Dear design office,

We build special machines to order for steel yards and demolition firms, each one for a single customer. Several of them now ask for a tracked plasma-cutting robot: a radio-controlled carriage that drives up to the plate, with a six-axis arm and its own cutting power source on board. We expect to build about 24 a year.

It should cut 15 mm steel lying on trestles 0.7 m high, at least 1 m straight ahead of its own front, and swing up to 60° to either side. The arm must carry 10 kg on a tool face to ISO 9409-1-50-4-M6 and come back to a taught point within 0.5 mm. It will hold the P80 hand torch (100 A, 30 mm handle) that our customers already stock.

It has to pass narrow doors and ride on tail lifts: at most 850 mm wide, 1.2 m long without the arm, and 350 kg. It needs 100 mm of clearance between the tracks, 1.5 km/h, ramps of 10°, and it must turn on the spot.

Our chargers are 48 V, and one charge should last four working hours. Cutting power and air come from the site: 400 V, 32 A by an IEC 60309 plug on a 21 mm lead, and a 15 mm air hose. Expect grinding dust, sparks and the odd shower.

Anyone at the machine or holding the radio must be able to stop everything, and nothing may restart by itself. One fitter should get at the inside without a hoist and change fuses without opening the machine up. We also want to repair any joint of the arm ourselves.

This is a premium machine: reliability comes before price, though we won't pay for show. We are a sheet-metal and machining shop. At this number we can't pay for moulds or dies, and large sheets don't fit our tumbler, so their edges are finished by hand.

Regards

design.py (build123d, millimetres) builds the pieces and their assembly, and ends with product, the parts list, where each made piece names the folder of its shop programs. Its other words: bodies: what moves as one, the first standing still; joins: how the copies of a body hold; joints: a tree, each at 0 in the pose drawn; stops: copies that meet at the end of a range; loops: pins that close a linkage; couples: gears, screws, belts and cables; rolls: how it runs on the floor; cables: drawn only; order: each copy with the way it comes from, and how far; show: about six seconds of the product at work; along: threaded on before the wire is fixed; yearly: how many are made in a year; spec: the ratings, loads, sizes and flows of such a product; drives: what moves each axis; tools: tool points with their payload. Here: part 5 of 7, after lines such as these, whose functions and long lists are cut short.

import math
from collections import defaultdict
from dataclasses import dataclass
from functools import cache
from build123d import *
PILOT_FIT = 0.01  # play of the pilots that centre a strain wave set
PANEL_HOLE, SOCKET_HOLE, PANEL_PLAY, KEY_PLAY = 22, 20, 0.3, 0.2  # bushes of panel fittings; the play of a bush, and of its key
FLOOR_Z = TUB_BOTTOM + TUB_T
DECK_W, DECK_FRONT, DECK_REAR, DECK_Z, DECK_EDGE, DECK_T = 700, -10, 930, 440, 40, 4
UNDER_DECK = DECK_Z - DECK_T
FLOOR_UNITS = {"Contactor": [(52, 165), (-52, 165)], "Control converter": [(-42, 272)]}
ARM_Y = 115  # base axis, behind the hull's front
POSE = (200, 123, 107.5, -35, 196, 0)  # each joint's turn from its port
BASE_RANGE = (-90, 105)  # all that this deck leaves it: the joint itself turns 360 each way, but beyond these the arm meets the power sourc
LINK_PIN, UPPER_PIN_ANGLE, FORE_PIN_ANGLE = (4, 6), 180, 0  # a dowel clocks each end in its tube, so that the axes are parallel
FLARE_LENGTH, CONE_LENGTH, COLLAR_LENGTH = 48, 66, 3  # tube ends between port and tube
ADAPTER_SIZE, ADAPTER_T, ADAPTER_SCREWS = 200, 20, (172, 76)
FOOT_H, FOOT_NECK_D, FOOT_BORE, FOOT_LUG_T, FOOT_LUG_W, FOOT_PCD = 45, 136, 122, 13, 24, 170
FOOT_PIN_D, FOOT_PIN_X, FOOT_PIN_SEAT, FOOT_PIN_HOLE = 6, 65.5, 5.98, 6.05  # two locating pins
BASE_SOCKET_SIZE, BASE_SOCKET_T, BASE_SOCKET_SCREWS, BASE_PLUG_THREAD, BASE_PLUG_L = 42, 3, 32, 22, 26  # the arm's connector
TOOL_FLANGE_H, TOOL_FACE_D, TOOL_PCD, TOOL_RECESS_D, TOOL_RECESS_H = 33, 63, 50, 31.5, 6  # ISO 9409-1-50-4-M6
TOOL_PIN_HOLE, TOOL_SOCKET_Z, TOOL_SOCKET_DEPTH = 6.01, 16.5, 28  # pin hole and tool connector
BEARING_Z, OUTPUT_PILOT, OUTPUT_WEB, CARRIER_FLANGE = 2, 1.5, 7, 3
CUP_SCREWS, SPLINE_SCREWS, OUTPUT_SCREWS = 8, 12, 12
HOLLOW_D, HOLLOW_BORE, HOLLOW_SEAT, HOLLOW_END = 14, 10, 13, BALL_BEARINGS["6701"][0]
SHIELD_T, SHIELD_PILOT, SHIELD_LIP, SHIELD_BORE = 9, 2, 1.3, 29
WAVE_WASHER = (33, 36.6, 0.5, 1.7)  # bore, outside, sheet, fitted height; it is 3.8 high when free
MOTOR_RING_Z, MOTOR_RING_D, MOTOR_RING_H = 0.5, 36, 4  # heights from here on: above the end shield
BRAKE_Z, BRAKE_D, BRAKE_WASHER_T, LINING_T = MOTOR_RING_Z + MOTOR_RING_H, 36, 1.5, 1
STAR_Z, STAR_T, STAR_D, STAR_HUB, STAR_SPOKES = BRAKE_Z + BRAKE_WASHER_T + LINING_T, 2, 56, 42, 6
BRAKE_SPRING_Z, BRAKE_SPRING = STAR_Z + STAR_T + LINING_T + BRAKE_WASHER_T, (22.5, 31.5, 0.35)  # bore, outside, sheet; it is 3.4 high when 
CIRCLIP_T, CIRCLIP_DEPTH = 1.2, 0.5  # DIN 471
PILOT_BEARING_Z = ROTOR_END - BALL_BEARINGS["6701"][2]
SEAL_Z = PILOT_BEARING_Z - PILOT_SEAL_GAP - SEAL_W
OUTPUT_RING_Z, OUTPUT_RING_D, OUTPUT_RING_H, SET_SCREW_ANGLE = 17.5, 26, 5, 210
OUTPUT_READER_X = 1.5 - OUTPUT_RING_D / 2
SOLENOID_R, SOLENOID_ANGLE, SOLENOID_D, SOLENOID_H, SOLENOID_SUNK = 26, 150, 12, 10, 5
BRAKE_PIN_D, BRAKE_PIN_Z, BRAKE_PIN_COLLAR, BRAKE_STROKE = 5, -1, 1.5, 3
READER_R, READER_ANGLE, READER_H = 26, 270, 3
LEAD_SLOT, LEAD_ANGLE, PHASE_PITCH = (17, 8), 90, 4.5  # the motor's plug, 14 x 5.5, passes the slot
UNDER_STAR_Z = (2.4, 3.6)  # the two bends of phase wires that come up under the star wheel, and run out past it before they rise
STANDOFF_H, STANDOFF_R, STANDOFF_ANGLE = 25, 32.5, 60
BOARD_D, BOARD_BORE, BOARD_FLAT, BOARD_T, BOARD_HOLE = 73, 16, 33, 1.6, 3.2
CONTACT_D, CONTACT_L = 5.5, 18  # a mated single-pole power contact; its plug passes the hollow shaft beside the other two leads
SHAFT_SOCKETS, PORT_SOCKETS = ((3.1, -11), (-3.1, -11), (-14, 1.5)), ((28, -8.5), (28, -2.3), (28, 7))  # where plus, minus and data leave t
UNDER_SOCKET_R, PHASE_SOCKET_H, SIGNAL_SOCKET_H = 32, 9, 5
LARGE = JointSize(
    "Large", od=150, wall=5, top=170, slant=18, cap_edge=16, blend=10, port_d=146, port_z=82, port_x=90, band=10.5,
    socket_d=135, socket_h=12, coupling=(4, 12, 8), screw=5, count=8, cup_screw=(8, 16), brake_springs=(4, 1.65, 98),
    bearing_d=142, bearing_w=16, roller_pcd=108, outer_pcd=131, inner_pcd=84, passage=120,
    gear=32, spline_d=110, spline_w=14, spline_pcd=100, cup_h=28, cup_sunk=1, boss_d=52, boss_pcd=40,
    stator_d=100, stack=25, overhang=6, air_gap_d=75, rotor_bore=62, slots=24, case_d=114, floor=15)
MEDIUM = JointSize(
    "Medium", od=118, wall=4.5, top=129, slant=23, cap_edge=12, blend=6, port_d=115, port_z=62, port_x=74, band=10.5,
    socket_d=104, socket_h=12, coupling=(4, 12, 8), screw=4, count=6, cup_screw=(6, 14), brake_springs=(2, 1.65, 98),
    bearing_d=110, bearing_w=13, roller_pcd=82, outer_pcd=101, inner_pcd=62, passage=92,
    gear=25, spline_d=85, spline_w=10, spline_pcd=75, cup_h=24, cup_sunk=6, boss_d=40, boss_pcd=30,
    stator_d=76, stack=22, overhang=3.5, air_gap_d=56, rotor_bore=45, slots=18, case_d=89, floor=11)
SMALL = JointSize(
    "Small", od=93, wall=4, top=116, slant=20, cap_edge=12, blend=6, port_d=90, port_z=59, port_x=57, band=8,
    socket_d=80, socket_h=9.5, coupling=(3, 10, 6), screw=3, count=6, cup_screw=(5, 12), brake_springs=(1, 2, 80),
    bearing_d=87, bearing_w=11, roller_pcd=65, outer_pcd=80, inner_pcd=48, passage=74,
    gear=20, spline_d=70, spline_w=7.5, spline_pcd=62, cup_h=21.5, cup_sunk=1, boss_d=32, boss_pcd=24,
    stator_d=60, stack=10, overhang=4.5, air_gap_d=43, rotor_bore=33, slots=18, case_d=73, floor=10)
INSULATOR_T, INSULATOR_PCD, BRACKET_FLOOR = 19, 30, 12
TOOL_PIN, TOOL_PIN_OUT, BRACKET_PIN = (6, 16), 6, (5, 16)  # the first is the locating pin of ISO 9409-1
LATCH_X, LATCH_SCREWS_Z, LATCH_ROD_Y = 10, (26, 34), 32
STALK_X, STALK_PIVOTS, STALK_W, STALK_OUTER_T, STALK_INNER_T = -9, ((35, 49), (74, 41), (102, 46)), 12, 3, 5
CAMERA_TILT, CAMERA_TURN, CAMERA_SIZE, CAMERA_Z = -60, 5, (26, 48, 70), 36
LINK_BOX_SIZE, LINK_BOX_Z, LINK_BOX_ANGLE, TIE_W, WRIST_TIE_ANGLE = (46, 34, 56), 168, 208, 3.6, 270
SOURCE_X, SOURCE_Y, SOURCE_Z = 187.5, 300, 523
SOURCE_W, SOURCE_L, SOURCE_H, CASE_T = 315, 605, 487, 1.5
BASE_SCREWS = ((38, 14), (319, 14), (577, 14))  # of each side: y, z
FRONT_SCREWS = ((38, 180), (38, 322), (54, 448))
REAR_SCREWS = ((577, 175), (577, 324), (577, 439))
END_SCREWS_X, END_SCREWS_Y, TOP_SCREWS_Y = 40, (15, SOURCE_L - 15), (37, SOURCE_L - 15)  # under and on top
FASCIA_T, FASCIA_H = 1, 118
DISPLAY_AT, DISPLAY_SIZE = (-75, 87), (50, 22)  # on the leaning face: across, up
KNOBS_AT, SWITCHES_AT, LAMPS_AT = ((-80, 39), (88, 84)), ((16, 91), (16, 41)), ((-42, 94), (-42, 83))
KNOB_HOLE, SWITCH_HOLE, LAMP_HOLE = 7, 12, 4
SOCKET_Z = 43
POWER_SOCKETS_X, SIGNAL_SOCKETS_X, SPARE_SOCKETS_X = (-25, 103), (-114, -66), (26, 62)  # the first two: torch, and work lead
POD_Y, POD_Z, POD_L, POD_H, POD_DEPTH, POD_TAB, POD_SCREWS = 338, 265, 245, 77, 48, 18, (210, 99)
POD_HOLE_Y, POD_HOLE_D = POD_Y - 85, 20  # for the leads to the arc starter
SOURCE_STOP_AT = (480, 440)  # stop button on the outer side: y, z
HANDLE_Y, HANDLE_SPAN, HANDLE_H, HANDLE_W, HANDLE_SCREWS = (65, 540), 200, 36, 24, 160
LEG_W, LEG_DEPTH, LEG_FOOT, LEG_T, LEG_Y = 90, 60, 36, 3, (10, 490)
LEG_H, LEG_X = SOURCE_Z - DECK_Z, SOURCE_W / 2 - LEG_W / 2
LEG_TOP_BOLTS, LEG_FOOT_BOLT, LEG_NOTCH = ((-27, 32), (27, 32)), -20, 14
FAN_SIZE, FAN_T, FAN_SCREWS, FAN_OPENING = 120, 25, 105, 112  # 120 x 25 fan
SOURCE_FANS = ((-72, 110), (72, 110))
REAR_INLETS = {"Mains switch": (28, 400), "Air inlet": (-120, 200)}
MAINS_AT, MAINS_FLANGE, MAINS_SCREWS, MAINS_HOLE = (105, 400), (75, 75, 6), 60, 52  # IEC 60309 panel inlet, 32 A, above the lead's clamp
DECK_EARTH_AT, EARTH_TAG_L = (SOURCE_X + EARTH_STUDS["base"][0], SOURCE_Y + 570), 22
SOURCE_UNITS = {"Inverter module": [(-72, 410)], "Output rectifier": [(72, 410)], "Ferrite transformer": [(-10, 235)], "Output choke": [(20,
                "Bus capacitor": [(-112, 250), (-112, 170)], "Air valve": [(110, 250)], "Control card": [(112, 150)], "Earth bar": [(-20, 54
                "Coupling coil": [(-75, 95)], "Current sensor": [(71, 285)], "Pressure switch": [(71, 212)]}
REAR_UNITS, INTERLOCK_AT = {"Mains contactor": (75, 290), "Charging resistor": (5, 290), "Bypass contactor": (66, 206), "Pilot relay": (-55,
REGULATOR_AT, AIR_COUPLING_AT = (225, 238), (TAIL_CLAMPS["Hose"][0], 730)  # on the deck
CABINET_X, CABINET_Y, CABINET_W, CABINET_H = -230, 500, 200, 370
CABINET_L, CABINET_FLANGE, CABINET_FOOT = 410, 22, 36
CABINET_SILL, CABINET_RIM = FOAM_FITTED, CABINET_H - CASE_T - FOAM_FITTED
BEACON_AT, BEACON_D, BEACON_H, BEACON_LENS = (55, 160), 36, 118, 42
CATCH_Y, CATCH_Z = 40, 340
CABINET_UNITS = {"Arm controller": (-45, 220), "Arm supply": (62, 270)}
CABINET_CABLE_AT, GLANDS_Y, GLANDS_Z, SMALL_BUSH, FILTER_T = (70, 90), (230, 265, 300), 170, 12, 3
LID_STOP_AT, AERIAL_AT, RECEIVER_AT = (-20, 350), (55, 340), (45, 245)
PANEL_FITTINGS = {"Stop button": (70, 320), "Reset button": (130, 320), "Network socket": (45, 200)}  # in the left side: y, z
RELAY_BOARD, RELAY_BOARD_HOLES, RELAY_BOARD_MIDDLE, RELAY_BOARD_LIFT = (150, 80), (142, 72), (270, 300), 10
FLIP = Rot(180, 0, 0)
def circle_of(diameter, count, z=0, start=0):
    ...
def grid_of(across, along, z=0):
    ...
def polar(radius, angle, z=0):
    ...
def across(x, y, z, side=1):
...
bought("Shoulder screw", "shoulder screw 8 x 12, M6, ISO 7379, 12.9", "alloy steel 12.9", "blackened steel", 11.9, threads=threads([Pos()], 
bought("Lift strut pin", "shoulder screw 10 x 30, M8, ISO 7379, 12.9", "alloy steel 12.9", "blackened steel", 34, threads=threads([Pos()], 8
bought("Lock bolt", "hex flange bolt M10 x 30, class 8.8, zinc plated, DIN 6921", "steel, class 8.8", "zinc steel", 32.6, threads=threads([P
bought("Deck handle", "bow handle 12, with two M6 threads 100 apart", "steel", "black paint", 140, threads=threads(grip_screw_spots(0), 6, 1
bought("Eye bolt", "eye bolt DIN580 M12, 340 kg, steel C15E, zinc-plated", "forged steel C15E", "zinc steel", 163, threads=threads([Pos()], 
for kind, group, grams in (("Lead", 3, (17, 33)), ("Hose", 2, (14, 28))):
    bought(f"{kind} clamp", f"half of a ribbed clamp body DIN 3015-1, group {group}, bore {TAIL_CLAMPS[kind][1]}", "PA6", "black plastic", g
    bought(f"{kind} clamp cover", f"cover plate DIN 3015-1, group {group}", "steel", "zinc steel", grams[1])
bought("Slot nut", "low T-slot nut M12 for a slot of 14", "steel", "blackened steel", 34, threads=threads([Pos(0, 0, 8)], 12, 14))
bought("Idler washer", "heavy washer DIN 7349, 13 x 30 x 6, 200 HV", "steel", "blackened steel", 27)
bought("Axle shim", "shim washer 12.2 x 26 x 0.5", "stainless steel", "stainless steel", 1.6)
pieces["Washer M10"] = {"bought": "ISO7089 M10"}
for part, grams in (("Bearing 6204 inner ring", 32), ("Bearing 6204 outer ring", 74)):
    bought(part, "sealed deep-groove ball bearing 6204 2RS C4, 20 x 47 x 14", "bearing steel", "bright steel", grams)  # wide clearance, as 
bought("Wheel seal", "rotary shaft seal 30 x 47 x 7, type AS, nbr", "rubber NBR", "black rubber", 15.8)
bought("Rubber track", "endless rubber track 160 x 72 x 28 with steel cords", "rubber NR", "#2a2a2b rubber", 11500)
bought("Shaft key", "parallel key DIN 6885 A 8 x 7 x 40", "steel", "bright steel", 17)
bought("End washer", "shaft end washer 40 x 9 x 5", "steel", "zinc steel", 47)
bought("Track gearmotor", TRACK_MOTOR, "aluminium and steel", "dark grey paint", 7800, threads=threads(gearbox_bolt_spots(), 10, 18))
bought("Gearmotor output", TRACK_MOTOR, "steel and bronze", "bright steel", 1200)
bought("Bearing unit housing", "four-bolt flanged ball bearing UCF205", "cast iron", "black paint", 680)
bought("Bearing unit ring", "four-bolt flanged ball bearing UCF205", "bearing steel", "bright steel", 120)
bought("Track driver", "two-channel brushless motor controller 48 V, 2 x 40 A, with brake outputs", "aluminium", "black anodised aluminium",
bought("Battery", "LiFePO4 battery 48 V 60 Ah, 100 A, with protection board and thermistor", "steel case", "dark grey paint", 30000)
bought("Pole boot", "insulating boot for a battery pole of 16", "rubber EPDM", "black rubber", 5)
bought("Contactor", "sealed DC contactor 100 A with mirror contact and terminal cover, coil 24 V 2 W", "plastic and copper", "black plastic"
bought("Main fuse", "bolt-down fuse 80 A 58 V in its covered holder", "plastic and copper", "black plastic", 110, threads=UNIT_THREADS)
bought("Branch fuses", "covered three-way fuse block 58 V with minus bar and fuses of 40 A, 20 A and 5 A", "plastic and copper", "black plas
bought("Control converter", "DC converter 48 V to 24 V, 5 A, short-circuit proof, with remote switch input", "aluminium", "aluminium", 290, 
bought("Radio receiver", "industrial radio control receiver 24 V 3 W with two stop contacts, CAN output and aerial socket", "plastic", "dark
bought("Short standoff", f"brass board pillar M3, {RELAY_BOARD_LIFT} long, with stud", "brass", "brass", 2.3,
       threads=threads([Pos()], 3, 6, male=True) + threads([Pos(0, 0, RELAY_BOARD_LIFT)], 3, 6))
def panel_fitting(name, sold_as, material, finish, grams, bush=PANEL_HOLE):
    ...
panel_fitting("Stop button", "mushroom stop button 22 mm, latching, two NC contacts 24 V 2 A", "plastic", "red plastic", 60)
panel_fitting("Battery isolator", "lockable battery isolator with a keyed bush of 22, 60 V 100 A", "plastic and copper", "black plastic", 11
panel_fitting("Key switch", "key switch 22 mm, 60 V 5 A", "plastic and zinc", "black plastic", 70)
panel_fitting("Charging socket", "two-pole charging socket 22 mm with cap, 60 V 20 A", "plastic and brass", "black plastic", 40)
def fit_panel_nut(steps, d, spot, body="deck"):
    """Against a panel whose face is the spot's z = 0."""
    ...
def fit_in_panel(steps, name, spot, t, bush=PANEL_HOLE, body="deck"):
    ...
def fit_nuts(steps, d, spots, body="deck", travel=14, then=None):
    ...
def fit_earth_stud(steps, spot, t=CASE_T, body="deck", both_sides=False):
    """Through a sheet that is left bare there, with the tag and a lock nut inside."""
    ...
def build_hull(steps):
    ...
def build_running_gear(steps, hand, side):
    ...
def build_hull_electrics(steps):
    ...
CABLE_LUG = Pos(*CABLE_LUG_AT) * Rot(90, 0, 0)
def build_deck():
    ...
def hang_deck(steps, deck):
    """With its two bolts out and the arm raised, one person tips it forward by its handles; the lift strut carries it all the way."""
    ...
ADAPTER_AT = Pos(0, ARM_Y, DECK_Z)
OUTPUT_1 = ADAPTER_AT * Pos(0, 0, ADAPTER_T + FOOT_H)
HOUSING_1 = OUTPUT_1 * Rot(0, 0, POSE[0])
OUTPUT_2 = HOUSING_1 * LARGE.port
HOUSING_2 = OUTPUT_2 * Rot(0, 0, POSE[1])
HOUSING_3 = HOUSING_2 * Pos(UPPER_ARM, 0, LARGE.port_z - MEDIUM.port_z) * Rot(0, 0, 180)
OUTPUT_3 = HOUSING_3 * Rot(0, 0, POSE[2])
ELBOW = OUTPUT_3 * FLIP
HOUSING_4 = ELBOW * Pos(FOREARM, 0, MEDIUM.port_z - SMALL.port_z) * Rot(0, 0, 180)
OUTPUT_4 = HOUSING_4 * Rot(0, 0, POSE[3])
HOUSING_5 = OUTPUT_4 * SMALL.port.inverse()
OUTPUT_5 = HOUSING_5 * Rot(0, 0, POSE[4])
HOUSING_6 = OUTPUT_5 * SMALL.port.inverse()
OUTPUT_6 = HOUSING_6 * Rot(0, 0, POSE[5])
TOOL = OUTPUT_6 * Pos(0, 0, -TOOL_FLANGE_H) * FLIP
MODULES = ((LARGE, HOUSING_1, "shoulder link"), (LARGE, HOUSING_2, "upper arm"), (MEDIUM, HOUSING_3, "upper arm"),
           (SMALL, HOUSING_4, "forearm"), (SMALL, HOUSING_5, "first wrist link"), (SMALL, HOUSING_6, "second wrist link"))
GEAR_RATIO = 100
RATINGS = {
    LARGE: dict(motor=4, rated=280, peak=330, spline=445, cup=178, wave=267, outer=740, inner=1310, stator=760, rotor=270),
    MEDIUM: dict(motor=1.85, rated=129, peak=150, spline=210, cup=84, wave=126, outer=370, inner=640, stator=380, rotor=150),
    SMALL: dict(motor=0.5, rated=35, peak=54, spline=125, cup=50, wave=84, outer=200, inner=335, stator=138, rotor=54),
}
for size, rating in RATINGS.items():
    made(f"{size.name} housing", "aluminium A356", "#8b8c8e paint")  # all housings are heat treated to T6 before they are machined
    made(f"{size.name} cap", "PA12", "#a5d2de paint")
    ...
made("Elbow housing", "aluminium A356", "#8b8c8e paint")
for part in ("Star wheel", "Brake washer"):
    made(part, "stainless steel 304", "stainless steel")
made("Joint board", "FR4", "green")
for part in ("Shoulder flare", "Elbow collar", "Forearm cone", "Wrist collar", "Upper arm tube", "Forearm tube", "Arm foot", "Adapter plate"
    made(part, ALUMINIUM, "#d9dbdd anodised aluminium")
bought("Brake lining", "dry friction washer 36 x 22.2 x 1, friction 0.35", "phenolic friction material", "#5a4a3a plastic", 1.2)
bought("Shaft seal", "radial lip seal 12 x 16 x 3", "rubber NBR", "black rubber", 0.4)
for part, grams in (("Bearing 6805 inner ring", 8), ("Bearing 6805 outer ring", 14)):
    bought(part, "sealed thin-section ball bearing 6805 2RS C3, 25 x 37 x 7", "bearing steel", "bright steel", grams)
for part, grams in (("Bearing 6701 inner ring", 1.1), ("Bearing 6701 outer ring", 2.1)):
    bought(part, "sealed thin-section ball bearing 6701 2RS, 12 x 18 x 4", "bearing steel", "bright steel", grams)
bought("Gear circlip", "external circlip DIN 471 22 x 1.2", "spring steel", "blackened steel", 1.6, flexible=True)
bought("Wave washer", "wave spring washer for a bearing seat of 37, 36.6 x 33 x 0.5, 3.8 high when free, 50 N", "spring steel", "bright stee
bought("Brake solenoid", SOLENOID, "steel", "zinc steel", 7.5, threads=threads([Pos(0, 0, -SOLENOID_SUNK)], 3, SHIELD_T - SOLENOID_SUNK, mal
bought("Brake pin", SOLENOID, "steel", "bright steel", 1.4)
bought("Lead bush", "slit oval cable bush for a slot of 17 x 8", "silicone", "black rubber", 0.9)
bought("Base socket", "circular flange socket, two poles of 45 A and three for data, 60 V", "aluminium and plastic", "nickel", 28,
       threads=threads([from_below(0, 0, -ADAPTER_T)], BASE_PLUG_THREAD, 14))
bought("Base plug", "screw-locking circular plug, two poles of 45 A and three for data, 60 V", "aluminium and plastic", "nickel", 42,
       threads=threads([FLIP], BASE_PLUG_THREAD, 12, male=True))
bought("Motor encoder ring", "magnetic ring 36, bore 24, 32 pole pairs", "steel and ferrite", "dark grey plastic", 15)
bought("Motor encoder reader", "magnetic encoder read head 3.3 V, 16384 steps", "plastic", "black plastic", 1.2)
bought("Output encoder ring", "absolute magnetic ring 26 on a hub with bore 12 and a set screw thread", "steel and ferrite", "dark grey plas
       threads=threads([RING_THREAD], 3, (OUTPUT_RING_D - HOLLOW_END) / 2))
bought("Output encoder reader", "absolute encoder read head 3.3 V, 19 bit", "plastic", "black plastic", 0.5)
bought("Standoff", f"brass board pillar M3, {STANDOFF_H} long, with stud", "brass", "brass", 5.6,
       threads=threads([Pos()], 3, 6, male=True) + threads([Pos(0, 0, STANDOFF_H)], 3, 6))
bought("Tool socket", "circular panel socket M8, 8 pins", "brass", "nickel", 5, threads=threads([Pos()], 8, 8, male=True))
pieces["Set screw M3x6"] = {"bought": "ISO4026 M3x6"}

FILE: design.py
def fit_dowel(steps, d, length, body, spot, seat, travel=30):
    """Pressed in down the spot's Z; the spot is its inner end."""
    pieces[f"Dowel pin {d}x{length}"] = {"bought": f"ISO2338 {d}x{length}"}
    fit(steps, f"Dowel pin {d}x{length}", body, spot, way(spot), travel, join=(seat, "press"))


def fit_cap(steps, s, frame, body):
    moves = [(0, 0, 23), (-110, 0, 0)] if frame is HOUSING_6 else [(0, 0, 70)]  # the last wrist's cap faces the forearm, and comes from the side
    path = [point(Pos(-frame.position) * frame, *move) for move in moves]
    fit(steps, f"{s.name} cap gasket", body, frame * s.rim.location, path=path)
    fit(steps, f"{s.name} cap", body, frame, path=path)
    for spot in cap_screw_spots(s, 0):
        length = cap_screw_length(s, spot)
        screw(steps, "Cap screw", 3, length, body, [frame * spot * Pos(0, 0, length - 6)], length + 15)


def build_brake(steps, name, s, top, fixed, shaft):
    """The solenoid, and the star wheel between two linings and two driven washers, under nested wave springs."""
    rotor, pin, up, at = f"{name} rotor", f"{name} brake pin", way(top), top * polar(SOLENOID_R, SOLENOID_ANGLE)
    solenoid = put("Brake solenoid", fixed, at) + put("Brake pin", pin, at)
    bring(steps, solenoid, up, 30)
    lay = lambda piece, body, z, **how: fit(steps, piece, body, top * Pos(0, 0, z), up, 20, **how)
    lay("Brake washer", rotor, BRAKE_Z)
    lay("Brake lining", rotor, STAR_Z - LINING_T)
    star = lay("Star wheel", f"{name} brake", STAR_Z)
    lining = lay("Brake lining", rotor, STAR_Z + STAR_T)
    lay("Brake washer", rotor, BRAKE_SPRING_Z - BRAKE_WASHER_T)
    for k in range(s.brake_springs[0]):
        lay(f"{s.name} brake spring", rotor, BRAKE_SPRING_Z + k * BRAKE_SPRING[2])
    lay("Gear circlip", rotor, s.brake_clip_z, join=(shaft, "snap"))
    joint(f"{name} brake slip", rotor, f"{name} brake", top, holds_by=[lining, star])
    joint(pin, fixed, pin, at, "slide", range=[0, BRAKE_STROKE], holds_by=solenoid)
    stops.extend({"joint": pin, "at": end, "between": solenoid} for end in (0, BRAKE_STROKE))

def build_drive(name, s, at, out, fixed, turning):
    """Motor, brake, gear and output bearing, put together on the bench."""
    steps, spindle, cup, rotor, up, down = [], [], [], f"{name} rotor", way(at), way(at, z=-1)
    top = at * Pos(0, 0, s.shield_top)
    case = fit(steps, f"{s.name} motor case", fixed, at)
    shaft = fit(spindle, f"{s.name} rotor shaft", rotor, at)
    fit_bearing(steps, "6805", at * Pos(0, 0, s.front_bearing_z), (rotor, shaft), (fixed, case), up, 60)
    stator = fit(steps, f"{s.name} stator", fixed, at, up, 50, join=(case, "glue"))
    magnets = fit(spindle, f"{s.name} rotor", rotor, at, up, 80, join=(shaft, "glue"))
    rear_ring = fit_bearing(spindle, "6805", at * Pos(0, 0, s.rear_bearing_z), (rotor, shaft), (fixed, None), up, 40)
    fit(spindle, "Shaft seal", rotor, top * Pos(0, 0, SEAL_Z), up, 15, join=(shaft, "press"))
    fit_bearing(spindle, "6701", top * Pos(0, 0, PILOT_BEARING_Z), (turning, None), (rotor, shaft), up, 15)
    fit_group(steps, rotor, spindle, up, 90)
    joint(rotor, fixed, rotor, at)
    fit(steps, "Wave washer", fixed, top * Pos(0, 0, -SHIELD_LIP - WAVE_WASHER[3]), up, 30)
    shield = fit(steps, f"{s.name} end shield", fixed, at, up, 40, join=(rear_ring, "glue"))
    screw(steps, "Cap screw", 3, 12, fixed, [at * spot for spot in shield_screw_spots(s, s.shield_top)])
    fit(steps, "Lead bush", fixed, at * lead_slot_spot(s), up, 15, join=(shield, "press"))
    wave = fit(steps, f"{s.name} wave generator", rotor, at, down, 25)
    fit(steps, "Gear circlip", rotor, at * Pos(0, 0, s.spline_z - CIRCLIP_T), down, 10, join=(shaft, "snap"))
    fit(steps, "Motor encoder ring", rotor, top * Pos(0, 0, MOTOR_RING_Z), up, 25, join=(shaft, "press"))
    fit(steps, "Motor encoder reader", fixed, top * polar(READER_R, READER_ANGLE), up, 25)
    screw(steps, "Cap screw", 3, 10, fixed, [top * polar(READER_R, READER_ANGLE, READER_H)])
    build_brake(steps, name, s, top, fixed, shaft)
    bring(steps, put("Standoff", fixed, *[top * spot for spot in circle_of(2 * STANDOFF_R, 3, 0, STANDOFF_ANGLE)]), up, 30)
    fit(steps, f"{s.name} circular spline", fixed, at, down, 25)
    fit(steps, f"{s.name} gear carrier", fixed, at, down, 25)
    screw(steps, "Cap screw", s.screw, spline_screw_length(s), fixed, [at * spot * FLIP for spot in circle_of(s.spline_pcd, SPLINE_SCREWS, spline_screw_z(s))], 50)
    bring(cup, put(f"{s.name} output bearing outer ring", fixed, at) + put(f"{s.name} output bearing inner ring", turning, out))
    flexspline = fit(cup, f"{s.name} flexspline", turning, out, up, 10)
    screw(cup, "Cap screw", *s.cup_screw, turning, [out * spot for spot in cup_screw_spots(s, s.cup_z + s.screw + 2)], 50)
    fit_group(steps, f"{name} cup", cup, down, 50)
    return steps, (stator, magnets), (wave, flexspline)


def build_joint(name, s, at, out, fixed, turning, speed, limits=(-360, 360), flange_at=None):
    """A whole joint module. Fixed is the body of its housing, turning that of its output."""
    steps, flange_steps, up, down = [], [], way(at), way(at, z=-1)
    fit(steps, f"{s.name} housing", fixed, at)
    drive, motor, gear = build_drive(name, s, at, out, fixed, turning)
    fit_group(steps, f"{name} drive", drive, down, s.top + 10)
    screw(steps, "Cap screw", s.screw, {5: 25, 4: 20, 3: 16}[s.screw], fixed, [at * spot for spot in bearing_screw_spots(s, BEARING_Z + s.screw)])
    disc = fit(flange_steps, "Elbow housing" if flange_at else f"{s.name} output flange", turning, flange_at or out)
    fit(flange_steps, f"{s.name} hollow shaft", turning, out, up, 20, join=(disc, "glue"))
    fit_group(steps, f"{name} flange", flange_steps, down, s.top + 10)
    screw(steps, "Cap screw", s.screw, {5: 16, 4: 14, 3: 12}[s.screw], turning, [out * spot for spot in output_screw_spots(s)], 150 if flange_at else None)
    ring = at * Rot(0, 0, SET_SCREW_ANGLE) * Pos(0, 0, s.shield_top + OUTPUT_RING_Z)
    fit(steps, "Output encoder ring", turning, ring, up, 40)
    fit(steps, "Set screw M3x6", turning, ring * across((HOLLOW_END - PILOT_FIT) / 2 + 6, 0, OUTPUT_RING_H / 2), way(ring, 1, 0, 0), 12)
    electronics = []
    board = fit(electronics, "Joint board", fixed, at * Pos(0, 0, s.board_z))
    fit(electronics, "Output encoder reader", fixed, at * Pos(OUTPUT_READER_X, 0, s.board_z), down, 10, join=(board, "solder"))
    fit_group(steps, f"{name} board", electronics, up, 40)
    screw(steps, "Cap screw", 3, 6, fixed, [at * spot for spot in circle_of(2 * STANDOFF_R, 3, s.board_z + BOARD_T, STANDOFF_ANGLE)], 30)
    housing_moves = s is LARGE
    joint(name, *((turning, fixed) if housing_moves else (fixed, turning)), at, range=list(limits))
    couples.append({"follows": f"{name} rotor", "drive": name, "ratio": GEAR_RATIO if housing_moves else -GEAR_RATIO, "between": list(gear), "unit": True})
    drives.append({"joint": name, "by": list(motor), "rated": RATINGS[s]["rated"], "peak": RATINGS[s]["peak"], "speed": speed, "brake": True})
    return steps


def close_port(steps, s, port, body, seal="flat"):
    """Radial screws into the spigot, then the two rings over their heads."""
    screw(steps, "Sunk screw", *s.coupling[:2], body, [port * spot for spot in coupling_heads(s)])
    fit(steps, f"{s.name} wear ring", body, port, in_place="opened")
    fit(steps, f"{s.name} {seal} ring", body, port, in_place="opened")  # endless: it waits on the barrel and is rolled over


def build_link(first, tube, last, body, start, first_length, end, pins):
    """The two dowels go in while the glue is wet, and it cures with both collars clamped against the tube's ends."""
    steps, tube_at = [], start * Pos(0, 0, first_length)
    near = fit(steps, first, body, start)
    middle = fit(steps, tube, body, tube_at, way(start), 40, join=(near, "glue"))
    far = fit(steps, last, body, end, way(start), 40, join=(middle, "glue"))
    for spot, seat in zip(pins, (near, far)):
        fit_dowel(steps, *LINK_PIN, body, tube_at * spot * Pos(0, 0, -LINK_PIN[1]), seat, 10)
    return steps


def fit_adapter(steps):
    fit(steps, "Adapter plate", "deck", ADAPTER_AT, [0, 0, 1], 30)
    screw(steps, "Cap screw", 10, 35, "deck", [ADAPTER_AT * spot for spot in grid_of(*ADAPTER_SCREWS, ADAPTER_T)])
    for spot in foot_pin_spots(0):
        fit_dowel(steps, FOOT_PIN_D, 26, "deck", ADAPTER_AT * spot, "Adapter plate-1")
    fit(steps, "Base socket", "deck", ADAPTER_AT * Pos(0, 0, ADAPTER_T), ABOVE, 30)
    screw(steps, "Cap screw", 3, 10, "deck", [ADAPTER_AT * spot for spot in base_socket_spots(ADAPTER_T + BASE_SOCKET_T)])
    fit(steps, "Base plug", "deck", ADAPTER_AT, BELOW, 40)


def build_arm(steps):
    fit(steps, "Arm foot", "deck", OUTPUT_1, [0, 0, 1], 30)
    screw(steps, "Cap screw", 8, 30, "deck", [OUTPUT_1 * spot for spot in circle_of(FOOT_PCD, 4, FOOT_LUG_T - FOOT_H, 45)], 60)
    fit_group(steps, "base joint", build_joint("base", LARGE, HOUSING_1, OUTPUT_1, "shoulder link", "deck", 120, BASE_RANGE), way(OUTPUT_1), 30)
    close_port(steps, LARGE, OUTPUT_1, "deck")
    fit_group(steps, "shoulder joint", build_joint("shoulder", LARGE, HOUSING_2, OUTPUT_2, "upper arm", "shoulder link", 120), way(OUTPUT_2), 30)
    close_port(steps, LARGE, OUTPUT_2, "shoulder link")

    start, end = HOUSING_2 * LARGE.port, HOUSING_3 * MEDIUM.port
    fit_group(steps, "upper arm tube", build_link("Shoulder flare", "Upper arm tube", "Elbow collar", "upper arm", start, FLARE_LENGTH, end, UPPER_PINS), way(start), 30)
    close_port(steps, LARGE, start, "upper arm", "link")
    bent = 180 - POSE[2]
    elbow = build_joint("elbow", MEDIUM, HOUSING_3, OUTPUT_3, "upper arm", "forearm", 180, (bent - 160, bent + 160), ELBOW)
    fit(elbow, "Medium flat ring", "forearm", OUTPUT_3, in_place="opened")  # endless: it is stretched over the housing
    fit_group(steps, "elbow joint", elbow, way(start), 30)
    close_port(steps, MEDIUM, end, "upper arm", "link")

    start, end = ELBOW * MEDIUM.port, HOUSING_4 * SMALL.port
    fit_group(steps, "forearm tube", build_link("Forearm cone", "Forearm tube", "Wrist collar", "forearm", start, CONE_LENGTH, end, FORE_PINS), way(start), 30)
    close_port(steps, MEDIUM, start, "forearm", "link")
    fit_group(steps, "wrist 1 joint", build_joint("wrist 1", SMALL, HOUSING_4, OUTPUT_4, "forearm", "first wrist link", 180), way(start), 30)
    close_port(steps, SMALL, end, "forearm", "link")
    fit_group(steps, "wrist 2 joint", build_joint("wrist 2", SMALL, HOUSING_5, OUTPUT_5, "first wrist link", "second wrist link", 180), way(OUTPUT_4, z=-1), 30)
    close_port(steps, SMALL, OUTPUT_4, "first wrist link")
    fit_group(steps, "wrist 3 joint", build_joint("wrist 3", SMALL, HOUSING_6, OUTPUT_6, "second wrist link", "tool", 180), way(OUTPUT_5, z=-1), 30)
    close_port(steps, SMALL, OUTPUT_5, "second wrist link")
    fit(steps, "Tool flange", "tool", OUTPUT_6, way(TOOL), 30)
    close_port(steps, SMALL, OUTPUT_6, "tool")
    socket = OUTPUT_6 * TOOL_SOCKET_AT
    fit(steps, "Tool socket", "tool", socket, way(socket), 15)
    for module in (*MODULES, (MEDIUM, ELBOW, "forearm")):  # once the leads are threaded and plugged in
        fit_cap(steps, *module)


# ---------------------------------------------------------------- torch and camera, put together
LINK_BOX_AT = ELBOW * MEDIUM.port * Rot(0, 0, LINK_BOX_ANGLE) * Pos(0, 0, LINK_BOX_Z - MEDIUM.port_x)

made("Insulating disc", "phenolic laminate", "#8a4a2a plastic")
for part in ("Torch bracket", "Clamp cap"):
    made(part, "PA12", "#e6e2dc plastic")
for part in ("Stalk tongue", "Lower stalk link", "Upper stalk link"):
    made(part, "aluminium 7075-T6", "aluminium")
bought("Draw latch", "adjustable over-centre draw latch with tee bolt, 500 N", "stainless steel", "stainless steel", 32)
bought("Torch handle", "air plasma hand torch P80, 100 A", "plastic", "#c8281e plastic", 190)
bought("Torch head", "air plasma hand torch P80, 100 A", "bakelite and brass", "black plastic", 150,
       threads=threads([Pos(0, 0, -27) * FLIP], 6, 9) + threads([Pos(0, 0, -27)], 22, 9, male=True))
bought("Electrode", "P80 electrode with hafnium tip", "copper", "copper", 18, threads=threads([Pos(0, 0, -27) * FLIP], 6, 8, male=True))
bought("Swirl ring", "P80 swirl ring", "ceramic", "white ceramic", 6)
bought("Torch nozzle", "P80 nozzle 1.5", "copper", "copper", 20)
bought("Shield cup", "P80 shield cup", "ceramic", "#d9c3b6 ceramic", 38, threads=threads([Pos(0, 0, -27)], 22, 9))
bought("Camera", "action camera with its own battery and radio, in a cage with ball mount", "plastic and aluminium", "#2b2c2e plastic", 230)
bought("Link box", "video link unit 24 V 3 W with tube saddle", "plastic", "#e4e4e2 plastic", 70)
bought("Cable tie", "nylon tie 3.6 x 370", "PA6", "white plastic", 2, flexible=True)
bought("Wrist tie", "nylon tie 3.6 x 300", "PA6", "white plastic", 1.6, flexible=True)


def stalk_spot(k, x):
    """A link from one pivot of the stalk to the next, lying on the plane at x."""
    (y0, z0), (y1, z1) = STALK_PIVOTS[k:k + 2]
    return TOOL * Location(Plane((x, y0, z0), x_dir=(0, y1 - y0, z1 - z0), z_dir=(1, 0, 0)))


def build_tool(steps):
    out, right, left = way(TOOL), way(TOOL, 1, 0, 0), way(TOOL, -1, 0, 0)
    insulator = []
    disc = fit(insulator, "Insulating disc", "tool", TOOL)
    fit_dowel(insulator, *TOOL_PIN, "tool", TOOL * tool_pin_spot(TOOL_PIN[1] - TOOL_PIN_OUT) * FLIP, disc)
    for spot in bracket_pin_spots(INSULATOR_T - BRACKET_PIN[1] / 2):
        fit_dowel(insulator, *BRACKET_PIN, "tool", TOOL * spot, disc)
    fit_group(steps, "insulator", insulator, out, 20)
    screw(steps, "Cap screw", 6, 20, "tool", [TOOL * spot for spot in circle_of(TOOL_PCD, 4, INSULATOR_T - 8, 45)])
    bracket = fit(steps, "Torch bracket", "tool", TOOL, out, 20)
    screw(steps, "Cap screw", 5, 25, "tool", [TOOL * spot for spot in insulator_screw_spots(INSULATOR_T + BRACKET_FLOOR)], 80)
    head, torch = TOOL * TORCH_HEAD_AT, []
    bring(torch, put("Torch handle", "tool", TOOL * TORCH_AT) + put("Torch head", "tool", head))
    for part in ("Electrode", "Swirl ring", "Torch nozzle", "Shield cup"):
        fit(torch, part, "tool", head, way(head, z=-1), 60)
    fit_group(steps, "torch", torch, out, 30)
    inner, outer = STALK_INNER_T / 2, STALK_INNER_T / 2 + STALK_OUTER_T
    fit(steps, "Stalk tongue", "tool", TOOL * Pos(STALK_X - inner, *STALK_PIVOTS[0]) * SIDE_VIEW, way(TOOL, 0, 1, 0), 45, join=(bracket, "glue"))
    fit(steps, "Lower stalk link", "tool", stalk_spot(0, STALK_X + inner), right, 10)
    fit(steps, "Lower stalk link", "tool", stalk_spot(0, STALK_X - outer), left, 10)
    fit(steps, "Upper stalk link", "tool", stalk_spot(1, STALK_X - inner), way(TOOL, 0, 1, 0), 20)
    camera = TOOL * Pos(STALK_X, *STALK_PIVOTS[-1]) * Rot(CAMERA_TILT, 0, 0)
    fit(steps, "Camera", "tool", camera, way(camera), 20)
    screw(steps, "Cap screw", 3, 16, "tool", [TOOL * across(STALK_X + outer, *pivot) for pivot in STALK_PIVOTS])
    fit_nuts(steps, 3, [TOOL * across(outer - STALK_X, *pivot, -1) for pivot in STALK_PIVOTS], "tool", 8)
    fit(steps, "Clamp cap", "tool", TOOL, out, 30)
    for spot in latch_spots():
        fit(steps, "Draw latch", "tool", TOOL * spot, way(TOOL * spot), 30)
        screw(steps, "Tapping screw", 2.9, 9.5, "tool", [TOOL * spot * Pos(0, z, 1.5) for z in LATCH_SCREWS_Z])
    box = fit(steps, "Link box", "forearm", LINK_BOX_AT, way(LINK_BOX_AT, 1, 0, 0), 20)
    tie = fit(steps, "Cable tie", "forearm", LINK_BOX_AT, in_place="tied", join=("Forearm tube-1", "tie"))
    joins.append([tie, box, "tie"])
    band = OUTPUT_5 * Rot(0, 0, WRIST_TIE_ANGLE) * Pos(0, 0, -SMALL.band)
    fit(steps, "Wrist tie", "second wrist link", band, in_place="tied", join=("Small wear ring-3", "tie"))


# ---------------------------------------------------------------- power source and cabinet, put together
SOURCE = Pos(SOURCE_X, SOURCE_Y, SOURCE_Z)
CABINET = Pos(CABINET_X, CABINET_Y, DECK_Z)
CABINET_ENDS = CABINET, CABINET * Pos(0, CABINET_L) * Rot(0, 0, 180)
REGULATOR = Pos(*REGULATOR_AT, DECK_Z)
INTERLOCK = SOURCE * REAR_FACE * Pos(*INTERLOCK_AT)
RELAY_BOARD_AT = CABINET * Pos(RELAY_BOARD_LIFT - CABINET_INNER, *RELAY_BOARD_MIDDLE) * SIDE_VIEW
WORK_CLAMP = Pos(70, -650, 0) * Rot(0, 0, 10)
GREY = "#b9bcbd paint"

for part in ("Source base", "Source front", "Source rear", "Front grille"):
    made(part, SHEET, BLACK)
for part in ("Source hood", "Source side", "Side pod"):
    made(part, SHEET, ORANGE)
for part in ("Lower right post", "Lower left post", "Upper right post", "Upper left post"):
    made(part, "PA12", ORANGE)
for part in ("Cabinet end", "Cabinet side", "Cabinet panel", "Cabinet lid"):
    made(part, SHEET, "#8e9091 paint")
for part in ("Brow", "Carrying handle", "Vent frame", "Lid catch"):
    made(part, "PA12", "#26282a paint")
for part in ("Lid gasket", "Foot gasket"):
    made(part, "foam", "black rubber")
made("Fascia", "aluminium 5052-H32", GREY)
made("Source leg", STEEL, BLACK)
bought("Display", "three-digit panel ammeter 5 V, clip-in", "plastic", "#1d2a33 plastic", 18)
panel_fitting("Panel lamp", "panel LED 4 mm with threaded bush, 5 V 10 mA", "plastic", "dark grey plastic", 0.5, LAMP_HOLE)
panel_fitting("Panel switch", "round panel switch 12 mm, 24 V 1 A", "plastic", "black plastic", 9, SWITCH_HOLE)
panel_fitting("Toggle switch", "round toggle switch 12 mm, 24 V 1 A", "plastic", "black plastic", 10, SWITCH_HOLE)
bought("Potentiometer", "panel potentiometer 10 k, knurled shaft 6", "steel and brass", "zinc steel", 8, threads=threads([Pos(0, 0, 7)], KNOB_HOLE, 7, male=True))
bought("Knob", "fluted push-on knob 22 for a knurled shaft of 6", "plastic", "#e6c04a plastic", 4)
panel_fitting("Power socket", "twist-lock welding socket 35-50 with keyed bush, 200 A", "brass and plastic", "black plastic", 95, SOCKET_HOLE)
panel_fitting("Torch socket", "plasma torch central socket 120 A with keyed bush, air way and pilot contact", "brass and plastic", "black plastic", 95, SOCKET_HOLE)
panel_fitting("Signal socket", "round eight-pole control socket 20 mm, 24 V 5 A", "zinc and brass", "dark grey plastic", 25, SOCKET_HOLE)
bought("Socket cover", "hinged rubber lid for a welding socket", "rubber EPDM", "#4a4c4e rubber", 6)
bought("Power plug", "twist-lock welding plug 35-50, 200 A", "brass and plastic", "black plastic", 85)
bought("Torch plug", "plasma torch central plug 120 A with air way and pilot contact", "brass and plastic", "black plastic", 85)
bought("Earth tag", "crimp ring terminal M5, 4 to 6 mm2", "copper, tinned", "tin", 1.6)
bought("Signal plug", "round eight-pole control plug, 24 V 5 A", "zinc and brass", "nickel", 22)
bought("Work clamp", "sprung earth clamp 200 A", "steel", "copper", 260)
bought("Regulator body", "air filter regulator, 10 bar", "aluminium", "dark grey paint", 420, threads=UNIT_THREADS + threads([REGULATOR_OUTLET], 12, 12))
bought("Regulator knob", "air filter regulator, 10 bar", "plastic", "#3f8fc4 plastic", 15)
bought("Regulator manifold", "screw-in port block with a hose tail and a blanked gauge port", "brass", "brass", 310, threads=threads([REGULATOR_OUTLET], 12, 10, male=True))
bought("Air coupling", "air coupling block with plug nipple and a tail for 8 mm hose, 10 bar", "aluminium and brass", "black anodised aluminium", 125, threads=UNIT_THREADS)
bought("Filter mat", "fan filter mat 112 x 92 x 3, class G3", "polyester felt", "black plastic", 3)
bought("Stop ring", "spacer ring 4.5 x 8 x 2", "stainless steel", "stainless steel", 0.5)
bought("Deck grommet", "open cable grommet for a hole of 30 in sheet of 4", "rubber EPDM", "black rubber", 4)
bought("Pod grommet", "open cable grommet for a hole of 20 in sheet of 1.5", "rubber EPDM", "black rubber", 2)
bought("Fan", "axial fan 120 x 25, 24 V 5 W", "plastic", "black plastic", 160)
for part, sold_as, material, finish, grams in (
        ("Inverter module", "IGBT inverter stack 400 V 16 kW with mains bridge, gate drivers, heat sink and thermal cut-out", "aluminium", "aluminium", 4600),
        ("Output rectifier", "fast diode stack 600 V 120 A with heat sink and thermal cut-out", "aluminium", "aluminium", 4200),
        ("Ferrite transformer", "ferrite power transformer 20 kHz, 16 kVA, loss 120 W", "ferrite and copper", "copper", 4300),
        ("Output choke", "DC choke 120 A", "steel and copper", "copper", 3600),
        ("Bus capacitor", "DC link film capacitor 220 uF 900 V, 40 A ripple, with foot and bleeder resistor", "aluminium", "dark blue plastic", 480),
        ("Air valve", "solenoid air valve G1/4, 24 V 6 W", "brass", "brass", 280),
        ("Control card", "plasma inverter control module with soft-start output and auxiliary supply, 24 V 40 W", "FR4", "green plastic", 450),
        ("Earth bar", "earth terminal bar, eight ways of 10 mm2", "brass", "brass", 95),
        ("Coupling coil", "high-frequency coupling coil 120 A with bypass capacitor", "ferrite and copper", "black plastic", 620),
        ("Current sensor", "Hall current transducer 150 A with busbar", "plastic and copper", "blue plastic", 130),
        ("Pressure switch", "in-line air pressure switch, closes above 3.5 bar, 24 V 1 A", "brass and plastic", "black plastic", 140),
        ("Mains contactor", "three-pole contactor 400 V 32 A with mirror contact and auxiliary contact, coil 24 V 3 W", "plastic and copper", "dark grey plastic", 480),
        ("Charging resistor", "aluminium-clad precharge resistor, three elements of 33 ohm for 200 J each, with thermal cut-out and sealed reset button in its foot", "aluminium", "aluminium", 260),
        ("Bypass contactor", "three-pole contactor 400 V 32 A, coil 24 V 3 W", "plastic and copper", "dark grey plastic", 370),
        ("Pilot relay", "sealed DC relay 450 V 30 A, coil 24 V 3 W", "plastic and copper", "black plastic", 180),
        ("Pilot resistor", "aluminium-clad pilot arc resistor 2 ohm, 20 A for 3 s", "aluminium", "aluminium", 380),
        ("Arc starter", "high-frequency pilot arc starter 24 V", "plastic and copper", "black plastic", 350),
        ("Arm controller", "robot motion controller 24 V with RS-485, CAN and Ethernet, two-channel stop input and 24 V outputs", "steel case", "zinc steel", 3300),
        ("Arm supply", "DC bus regulator 48 V 40 A with brake chopper", "aluminium", "aluminium", 1500)):
    bought(part, sold_as, material, finish, grams, threads=UNIT_THREADS)
bought("Mains inlet", "three-phase panel inlet IEC 60309, 400 V 32 A, with earth pin", "plastic and brass", "red plastic", 160)
panel_fitting("Mains switch", "three-pole rotary isolator 400 V with 32 A breaker and keyed bush of 22", "plastic", "black plastic", 190)
panel_fitting("Air inlet", "bulkhead air coupling with a bush of 22, for 8 mm hose, 10 bar", "brass", "brass", 70)
panel_fitting("Reset button", "flush push button 22 mm with changeover contact, 24 V 2 A", "plastic", "blue plastic", 35)
panel_fitting("Network socket", "Ethernet panel socket 22 mm with cap", "plastic", "black plastic", 25)
panel_fitting("Aerial", "whip aerial with a bush of 12", "rubber and brass", "black plastic", 35, SMALL_BUSH)
panel_fitting("Cable gland", "cable gland M12 for leads of 3 to 6.5", "PA6", "black plastic", 4, SMALL_BUSH)
panel_fitting("Beacon stem", "signal tower 24 V 2 W, one tier", "plastic", "white plastic", 90)
bought("Beacon lens", "signal tower 24 V 2 W, one tier", "plastic", "#d8322c plastic", 25)


def on_source(spots):
    return [SOURCE * spot for spot in spots]


def build_source_front():
    steps, face, lean = [], SOURCE * FRONT_FACE, SOURCE * LEANING_FACE
    controls = lean * Pos(0, 0, FASCIA_T)
    front = fit(steps, "Source front", "deck", SOURCE)
    fit_earth_stud(steps, SOURCE * earth_spot("front"))
    fit(steps, "Fascia", "deck", lean, way(lean), 10)
    for at in SWITCHES_AT:
        fit_in_panel(steps, "Toggle switch", controls * Pos(*at), FASCIA_T + CASE_T, SWITCH_HOLE)
    for at in KNOBS_AT:
        pot = fit(steps, "Potentiometer", "deck", lean * Pos(*at, -CASE_T), way(lean, z=-1), 25)
        fit_panel_nut(steps, KNOB_HOLE, controls * Pos(*at) * FLIP)
        fit(steps, "Knob", "deck", controls * Pos(*at, 0.5), way(lean), 20, join=(pot, "press"))
    for at in LAMPS_AT:
        fit_in_panel(steps, "Panel lamp", controls * Pos(*at), FASCIA_T + CASE_T, LAMP_HOLE)
    fit(steps, "Display", "deck", controls * Pos(*DISPLAY_AT), way(lean), 25, join=(front, "snap"))
    for x in SPARE_SOCKETS_X:
        fit_in_panel(steps, "Panel switch", face * Pos(x, SOCKET_Z), CASE_T, SWITCH_HOLE)
    for x in SIGNAL_SOCKETS_X:
        fit_in_panel(steps, "Signal socket", face * Pos(x, SOCKET_Z), CASE_T, SOCKET_HOLE)
    for name, x in zip(("Torch socket", "Power socket"), POWER_SOCKETS_X):
        socket = fit_in_panel(steps, name, face * Pos(x, SOCKET_Z), CASE_T, SOCKET_HOLE)
        fit(steps, "Socket cover", "deck", face * Pos(x, SOCKET_Z), AHEAD, 20, join=(socket, "press"))
    for hand, side in (("right", 1), ("left", -1)):
        for level in ("Lower", "Upper"):
            fit(steps, f"{level} {hand} post", "deck", SOURCE, [side, 0, 0], 40)
            screw(steps, "Tapping screw", 4.2, 13, "deck", on_source(bezel_screw_spots(side, level == "Upper")))
    fit(steps, "Brow", "deck", lean, way(lean), 40)
    screw(steps, "Tapping screw", 4.2, 9.5, "deck", on_source(brow_screw_spots()))
    grille = []
    fit(grille, "Front grille", "deck", SOURCE)
    fit_earth_stud(grille, SOURCE * earth_spot("grille"))
    fit_group(steps, "front grille", grille, AHEAD, 40)
    screw(steps, "Tapping screw", 2.9, 9.5, "deck", on_source(grille_screw_spots()))
    return steps


def build_source_rear():
    steps, face = [], SOURCE * REAR_FACE
    fit(steps, "Source rear", "deck", SOURCE)
    for at in SOURCE_FANS:
        fan = face * Pos(*at, -CASE_T) * FLIP
        fit(steps, "Fan", "deck", fan, AHEAD, 40)
        screw(steps, "Button screw", 4, 35, "deck", [face * Pos(*at) * spot for spot in grid_of(FAN_SCREWS, FAN_SCREWS)])
        fit_nuts(steps, 4, [fan * spot for spot in grid_of(FAN_SCREWS, FAN_SCREWS, FAN_T)])
    for name, at in REAR_INLETS.items():
        fit_in_panel(steps, name, face * Pos(*at), CASE_T)
    socket = fit_in_panel(steps, "Signal socket", INTERLOCK, CASE_T, SOCKET_HOLE)
    fit(steps, "Signal plug", "deck", INTERLOCK, BEHIND, 30, join=(socket, "press"))
    for name in REAR_UNITS:
        fit(steps, name, "deck", SOURCE * rear_unit_spot(name), AHEAD, 50)
    screw(steps, "Cap screw", 5, 10, "deck", on_source(rear_unit_screw_spots()))
    fit(steps, "Mains inlet", "deck", face * Pos(*MAINS_AT), BEHIND, 30)
    screw(steps, "Button screw", 5, 16, "deck", on_source(mains_screw_spots(MAINS_FLANGE[2])), 60)
    fit_nuts(steps, 5, on_source([spot * FLIP for spot in mains_screw_spots(-CASE_T)]), travel=30)
    fit_earth_stud(steps, SOURCE * earth_spot("rear"))
    return steps


def build_source_hood():
    steps, right = [], [1, 0, 0]
    fit(steps, "Source hood", "deck", SOURCE)
    fit_earth_stud(steps, SOURCE * earth_spot("hood"))
    fit_in_panel(steps, "Stop button", SOURCE * across(SOURCE_W / 2, *SOURCE_STOP_AT), CASE_T)
    bring(steps, put("Carrying handle", "deck", *[SOURCE * Pos(0, y, SOURCE_H) for y in HANDLE_Y]), ABOVE, 20)
    screw(steps, "Tapping screw", 4.2, 19, "deck", on_source(handle_screw_spots()))
    fit(steps, "Pod grommet", "deck", SOURCE * across(SOURCE_W / 2, POD_HOLE_Y, POD_Z), in_place="opened")  # a closed ring that is squeezed in
    fit(steps, "Arc starter", "deck", SOURCE * across(SOURCE_W / 2, POD_Y, POD_Z), right, 20)
    screw(steps, "Cap screw", 5, 10, "deck", on_source(starter_screw_spots()))
    pod = []
    fit(pod, "Side pod", "deck", SOURCE * POD_AT)
    fit_earth_stud(pod, SOURCE * earth_spot("pod"))
    fit_group(steps, "side pod", pod, right, 50)
    screw(steps, "Tapping screw", 4.2, 9.5, "deck", on_source(pod_screw_spots(SOURCE_W / 2 + CASE_T)))
    return steps


def build_source():
    steps = []
    fit(steps, "Source base", "deck", SOURCE)
    fit_earth_stud(steps, SOURCE * earth_spot("base"), both_sides=True)
    bring(steps, put("Source leg", "deck", *leg_spots()), BELOW, 20)
    tops = [spot * Pos(*at, LEG_H) for spot in leg_spots() for at in LEG_TOP_BOLTS]
    screw(steps, "Hexagon bolt", 8, 16, "deck", [spot * Pos(0, 0, -LEG_T) * FLIP for spot in tops])
    fit_nuts(steps, 8, [spot * Pos(0, 0, CASE_T) for spot in tops])
    for name, spots in SOURCE_UNITS.items():
        bring(steps, put(name, "deck", *[SOURCE * Pos(x, y, CASE_T) for x, y in spots]), ABOVE, 40)
    screw(steps, "Cap screw", 5, 10, "deck", on_source([spot for spots in SOURCE_UNITS.values() for x, y in spots for spot in unit_screw_spots(x, y, 0)]))
    fit_group(steps, "source front", build_source_front(), AHEAD, 80)
    fit_group(steps, "source rear", build_source_rear(), BEHIND, 80)
    screw(steps, "Tapping screw", 4.2, 9.5, "deck", on_source([spot * FLIP for spot in end_spots(END_SCREWS_Y, 0)]))
    side = []
    fit(side, "Source side", "deck", SOURCE)
    fit_earth_stud(side, SOURCE * earth_spot("side"))
    fit_group(steps, "source side", side, [-1, 0, 0], 20)
    fit_group(steps, "source hood", build_source_hood(), [1, 0, 0], SOURCE_W + 20)
    screw(steps, "Tapping screw", 4.2, 9.5, "deck", on_source(side_spots(BASE_SCREWS + FRONT_SCREWS + REAR_SCREWS, SOURCE_W / 2) + end_spots(TOP_SCREWS_Y, SOURCE_H)))
    return steps

def build_cabinet_side():
    steps = []
    fit(steps, "Cabinet side", "deck", CABINET)
    for y in GLANDS_Y:
        fit_in_panel(steps, "Cable gland", CABINET * across(CABINET_W / 2, y, GLANDS_Z), CASE_T, SMALL_BUSH)
    return steps


def build_cabinet_panel():
    steps, inward = [], way(RELAY_BOARD_AT)
    pillars = lambda z: [RELAY_BOARD_AT * spot for spot in grid_of(*RELAY_BOARD_HOLES, z)]
    fit(steps, "Cabinet panel", "deck", CABINET)
    for name, at in PANEL_FITTINGS.items():
        fit_in_panel(steps, name, CABINET * across(CABINET_W / 2, *at, -1), CASE_T)
    bring(steps, put("Short standoff", "deck", *[spot * FLIP for spot in pillars(0)]), inward, 20)
    screw(steps, "Cap screw", 3, 6, "deck", [spot * FLIP for spot in pillars(-RELAY_BOARD_LIFT - CASE_T)])
    fit(steps, "Stop relay board", "deck", RELAY_BOARD_AT, inward, 20)
    fit_nuts(steps, 3, pillars(BOARD_T))
    return steps


def build_cabinet_lid():
    steps, top = [], CABINET * Pos(0, 0, CABINET_H)
    fit(steps, "Cabinet lid", "deck", top)
    beacon = top * Pos(*BEACON_AT)
    bring(steps, put("Beacon stem", "deck", beacon) + put("Beacon lens", "deck", beacon), ABOVE, 20)
    fit_panel_nut(steps, PANEL_HOLE, beacon * Pos(0, 0, -CASE_T))
    fit_in_panel(steps, "Stop button", top * Pos(*LID_STOP_AT), CASE_T)
    fit_in_panel(steps, "Aerial", top * Pos(*AERIAL_AT), CASE_T, SMALL_BUSH)
    fit(steps, "Radio receiver", "deck", top * from_below(*RECEIVER_AT, -CASE_T), BELOW, 20)
    screw(steps, "Cap screw", 5, 10, "deck", [top * spot for spot in receiver_screw_spots(0)])
    return steps


def build_cabinet(steps):
    # The four upright laps and the reliefs at their corners get a bead of polyurethane sealant
    fit(steps, "Foot gasket", "deck", CABINET, ABOVE, 20)
    bring(steps, put("Stop ring", "deck", *cabinet_foot_spots(DECK_Z)), ABOVE, 10)
    for k, end in enumerate(CABINET_ENDS):
        group, vent = [], end * VENT_FACE
        fit(group, "Cabinet end", "deck", end)
        fit(group, "Filter mat", "deck", vent, way(vent), 20)
        fit(group, "Vent frame", "deck", vent, way(vent), 20)
        fit(group, "Fan", "deck", vent * Pos(0, 0, -CASE_T) * FLIP, way(vent, z=-1), 40)
        screw(group, "Tapping screw", 4.2, 38, "deck", [vent * spot * FLIP for spot in grid_of(FAN_SCREWS, FAN_SCREWS, -CASE_T - FAN_T)])
        fit_group(steps, f"cabinet end {k + 1}", group, ABOVE, 20)
    screw(steps, "Cap screw", 4, 8, "deck", cabinet_foot_spots(DECK_Z + CABINET_SILL + CASE_T))
    for name, at in CABINET_UNITS.items():
        fit(steps, name, "deck", CABINET * Pos(*at), ABOVE, CABINET_H)
    fit_group(steps, "cabinet side", build_cabinet_side(), [1, 0, 0], 30)
    fit_group(steps, "cabinet panel", build_cabinet_panel(), [-1, 0, 0], 60)
    screw(steps, "Tapping screw", 4.2, 9.5, "deck", [CABINET * spot for spot in cabinet_side_spots(CABINET_W / 2, CABINET_END_Y)])
    fit(steps, "Lid gasket", "deck", CABINET * Pos(0, 0, CABINET_RIM), ABOVE, 20)
    bring(steps, put("Stop ring", "deck", *[CABINET * spot for spot in all_lid_spots(CABINET_RIM)]), ABOVE, 10)
    fit_group(steps, "cabinet lid", build_cabinet_lid(), ABOVE, 50)
    screw(steps, "Tapping screw", 4.2, 9.5, "deck", [CABINET * spot for spot in all_lid_spots(CABINET_H)])
    catch = CABINET * Pos(CABINET_W / 2, CATCH_Y, CATCH_Z) * SIDE_VIEW
    fit(steps, "Lid catch", "deck", catch, [1, 0, 0], 30)
    screw(steps, "Tapping screw", 4.2, 9.5, "deck", [catch * Pos(0, 0, 2)])


def equip_deck(steps):
    for spot in (DECK_EARTH, DECK_BOND):
        fit_earth_stud(steps, spot, DECK_T)
    for spot in (CABINET_HOLE, CABLE_LUG):
        fit(steps, "Deck grommet", "deck", spot, in_place="opened")  # a closed ring that is squeezed into its hole
    build_cabinet(steps)
    regulator = []
    bring(regulator, put("Regulator body", "deck", REGULATOR) + put("Regulator knob", "deck", REGULATOR))
    fit(regulator, "Regulator manifold", "deck", REGULATOR, [-1, 0, 0], 15)
    fit_group(steps, "regulator", regulator, ABOVE, 20)
    fit(steps, "Air coupling", "deck", AIR_COUPLING, ABOVE, 20)
    screw(steps, "Cap screw", 5, 12, "deck", deck_unit_spots(UNDER_DECK))
    fit_group(steps, "power source", build_source(), ABOVE, 20)
    feet = [spot * Pos(0, LEG_FOOT_BOLT) for spot in leg_spots()]
    screw(steps, "Hexagon bolt", 8, 20, "deck", [spot * Pos(0, 0, -DECK_T) * FLIP for spot in feet])
    fit_nuts(steps, 8, [spot * Pos(0, 0, LEG_T) for spot in feet])
    fit_adapter(steps)
    return steps


def socket_spot(x):
    return SOURCE * FRONT_FACE * Pos(x, SOCKET_Z)


def plug_in(steps):
    for kind, x in (("Signal", SIGNAL_SOCKETS_X[0]), *zip(("Torch", "Power"), POWER_SOCKETS_X)):
        fit(steps, f"{kind} plug", "deck", socket_spot(x), AHEAD, 30, join=(f"{kind} socket-1", "press"))


def build_chassis(steps):
    build_hull(steps)
    for hand, side in (("right", 1), ("left", -1)):
        build_running_gear(steps, hand, side)
    build_hull_electrics(steps)
    hang_deck(steps, equip_deck(build_deck()))
    plug_in(steps)


build_chassis(order)
build_arm(order)
build_tool(order)
fit(order, "Work clamp", "frame", WORK_CLAMP, ABOVE, 30)

ARM_AXES = ("base", "shoulder", "elbow", "wrist 1", "wrist 2", "wrist 3")
TORCH_CLEAR = ((-10, 20, -18, 22, 25, -30), (14, 15, -10, -22, -20, 32))
STRAIGHT_CUT = ((-19.2, -12.1, 12.7, 6.6, -0.7, -10.9), (-13.1, -7.9, 5.8, -6.6, -1, 0.1), (-6.7, -5.5, 2.1, -14, -0.9, 6.3), (-0.5, -4.1, 0.6, -20.5, -0.6, 13), (5.4, -3.6, 1.3, -26.7, 0, 20.6))
SHOW = [{"move": {"left track": 360, "right track": 360, **dict(zip(ARM_AXES, TORCH_CLEAR[0]))}, "seconds": 1.6},
        {"move": dict(zip(ARM_AXES, STRAIGHT_CUT[0])), "seconds": 1},
        *[{"move": dict(zip(ARM_AXES, angles)), "seconds": 0.65, "steady": True, "light": True} for angles in STRAIGHT_CUT[1:]],
        {"move": dict(zip(ARM_AXES, TORCH_CLEAR[1])), "seconds": 0.8}]


# ---------------------------------------------------------------- cables in the arm
RED, BLUE, DARK, PALE, EARTH = "red plastic", "blue plastic", "black rubber", "grey plastic", "#9ac23c plastic"
BUS_D, TRUNK_D, BUS_PITCH, BUS_HIGH = 2.6, 3.2, 3.4, CONTACT_D / 2  # the twisted data pair and 2.5 mm2; as far as the elbow, plus and minus have 4 mm2
PHASE_D = {LARGE: 2.2, MEDIUM: 2, SMALL: 1.4}
BUS = ((RED, -1), (DARK, 0), (BLUE, 1))
IN_SHAFT = ((1.8, -1.3), (-1.8, -1.3), (0, 1.5))
SUPPLY_FRONT = CABINET * Pos(*CABINET_UNITS["Arm supply"]) * Pos(0, -95)
CONTROLLER_SIDE = CABINET * Pos(*CABINET_UNITS["Arm controller"]) * Pos(32, 0)


def shaft_side(s, at, body, k):
    """From a socket that faces the board's bore, down into the hollow shaft."""
    x, y = SHAFT_SOCKETS[k + 1]
    z = s.board_z + BOARD_T + BUS_HIGH
    return corners(body, at, (x, y, z), (*IN_SHAFT[k + 1], z))


def port_side(s, at, body, k):
    """From a socket at the board's flat, down beside the motor to the port's axis."""
    x, y = PORT_SOCKETS[k + 1]
    z, beside = s.board_z + BOARD_T + BUS_HIGH, s.case_d / 2 + 1.8
    return corners(body, at, (x, y, z), (beside, y, z), (beside, k * BUS_PITCH, s.port_z))


def into_cabinet(place, *rest):
    """Up through the deck's hole, at one of eight places round it."""
    spot = CABINET_HOLE * polar(7.5, 45 * place)
    heights = (-52 - 3 * (place % 3), -10, 6, rest[0][2] - DECK_Z)
    return corners("deck", Pos(), *[point(spot, z=z) for z in heights], *rest)


for finish, k in BUS:
    start = point(CONTROLLER_SIDE, 0, -120, 40) if finish == BLUE else point(SUPPLY_FRONT, 8 * k + 4, 0, 40)
    d, rise = BUS_D if finish == BLUE else TRUNK_D, into_cabinet(5 + k, start)
    cable(d, finish, rise[::-1] + corners("deck", Pos(k * BUS_PITCH, ARM_Y), (0, 0, rise[0][1].Z), (0, 0, DECK_Z - BASE_PLUG_L)))
    cable(d, finish, corners("deck", ADAPTER_AT * Rot(0, 0, POSE[0]), (*IN_SHAFT[k + 1], ADAPTER_T + BASE_SOCKET_T)) + shaft_side(LARGE, HOUSING_1, "shoulder link", k)[::-1])
    cable(d, finish, port_side(LARGE, HOUSING_1, "shoulder link", k) + shaft_side(LARGE, HOUSING_2, "upper arm", k)[::-1])
    cable(d, finish, port_side(LARGE, HOUSING_2, "upper arm", k) + port_side(MEDIUM, HOUSING_3, "upper arm", k)[::-1])
    in_elbow = corners("forearm", ELBOW, (0, k * BUS_PITCH, MEDIUM.port_z))
    cable(BUS_D, finish, shaft_side(MEDIUM, HOUSING_3, "upper arm", k) + in_elbow + port_side(SMALL, HOUSING_4, "forearm", k)[::-1])
    cable(BUS_D, finish, shaft_side(SMALL, HOUSING_4, "forearm", k) + port_side(SMALL, HOUSING_5, "first wrist link", k)[::-1])
    cable(BUS_D, finish, shaft_side(SMALL, HOUSING_5, "first wrist link", k) + port_side(SMALL, HOUSING_6, "second wrist link", k)[::-1])
to_socket = corners("tool", OUTPUT_6, (0, 0, -TOOL_SOCKET_Z), (8 - SMALL.port_d / 2, 0, -TOOL_SOCKET_Z))
cable(BUS_D, BLUE, shaft_side(SMALL, HOUSING_6, "second wrist link", 1) + to_socket)


def wire_joint(s, at, body):
    """The motor's three phases, the brake and the motor encoder, each to its socket under the board."""
    top, high = at * Pos(0, 0, s.shield_top), STANDOFF_H - PHASE_SOCKET_H
    # Leads that pass under the star wheel are held down on the end shield by a bead of neutral silicone
    bends = UNDER_STAR_Z if s.lead_r < STAR_D / 2 else (1.5, 1.5 + max(4, abs(s.lead_r - UNDER_SOCKET_R)))
    for finish, k in BUS:
        path = [(s.lead_r, -SHIELD_T - 1), (s.lead_r, bends[0]), (UNDER_SOCKET_R, bends[1]), (UNDER_SOCKET_R, high)]
        cable(PHASE_D[s], finish, corners(body, top * Rot(0, 0, LEAD_ANGLE), *[(r, k * PHASE_PITCH, z) for r, z in path]))
    coil = [(1, finish, SOLENOID_ANGLE, SOLENOID_D / 2 - 0.2, 0.6 * k) for finish, k in ((RED, 1), (DARK, -1))]
    for d, finish, angle, side, apart in coil + [(1.6, PALE, READER_ANGLE, 7, 0)]:
        socket = polar(UNDER_SOCKET_R + apart, angle - 30)
        start = point(polar(SOLENOID_R + 1 + apart, angle), 0, -side, 2)
        cable(d, finish, corners(body, top, start, point(socket, z=5), point(socket, z=STANDOFF_H - SIGNAL_SOCKET_H)))


for module in MODULES:
    wire_joint(*module)


def wire(d, finish, *points, frame=Pos(), drape=False, body="deck"):
    cable(d, finish, corners(body, frame, *points), drape)


def arch(d, finish, start, end, z, frame=Pos(), body="deck"):
    """Up from one terminal, across at a height, and down to another."""
    wire(d, finish, start, (*start[:2], z), (*end[:2], z), end, frame=frame, body=body)


def twin(*points, frame=Pos()):
    """A red and a black lead, side by side."""
    for finish, side in ((RED, 1), (DARK, -1)):
        wire(1.4, finish, *points, frame=frame * Pos(0.6 * side, 0.6 * side, 0.6 * side))


def on_floor(name, x, y, z, copy=0):
    return point(Pos(*FLOOR_UNITS[name][copy], FLOOR_Z), x, y, z)


def from_tag(stud, t, onward):
    """The end of an earth tag's barrel, and a point so far beyond it."""
    return [point(stud, EARTH_TAG_L + x, 0, -t - 2.8) for x in (0, onward)]
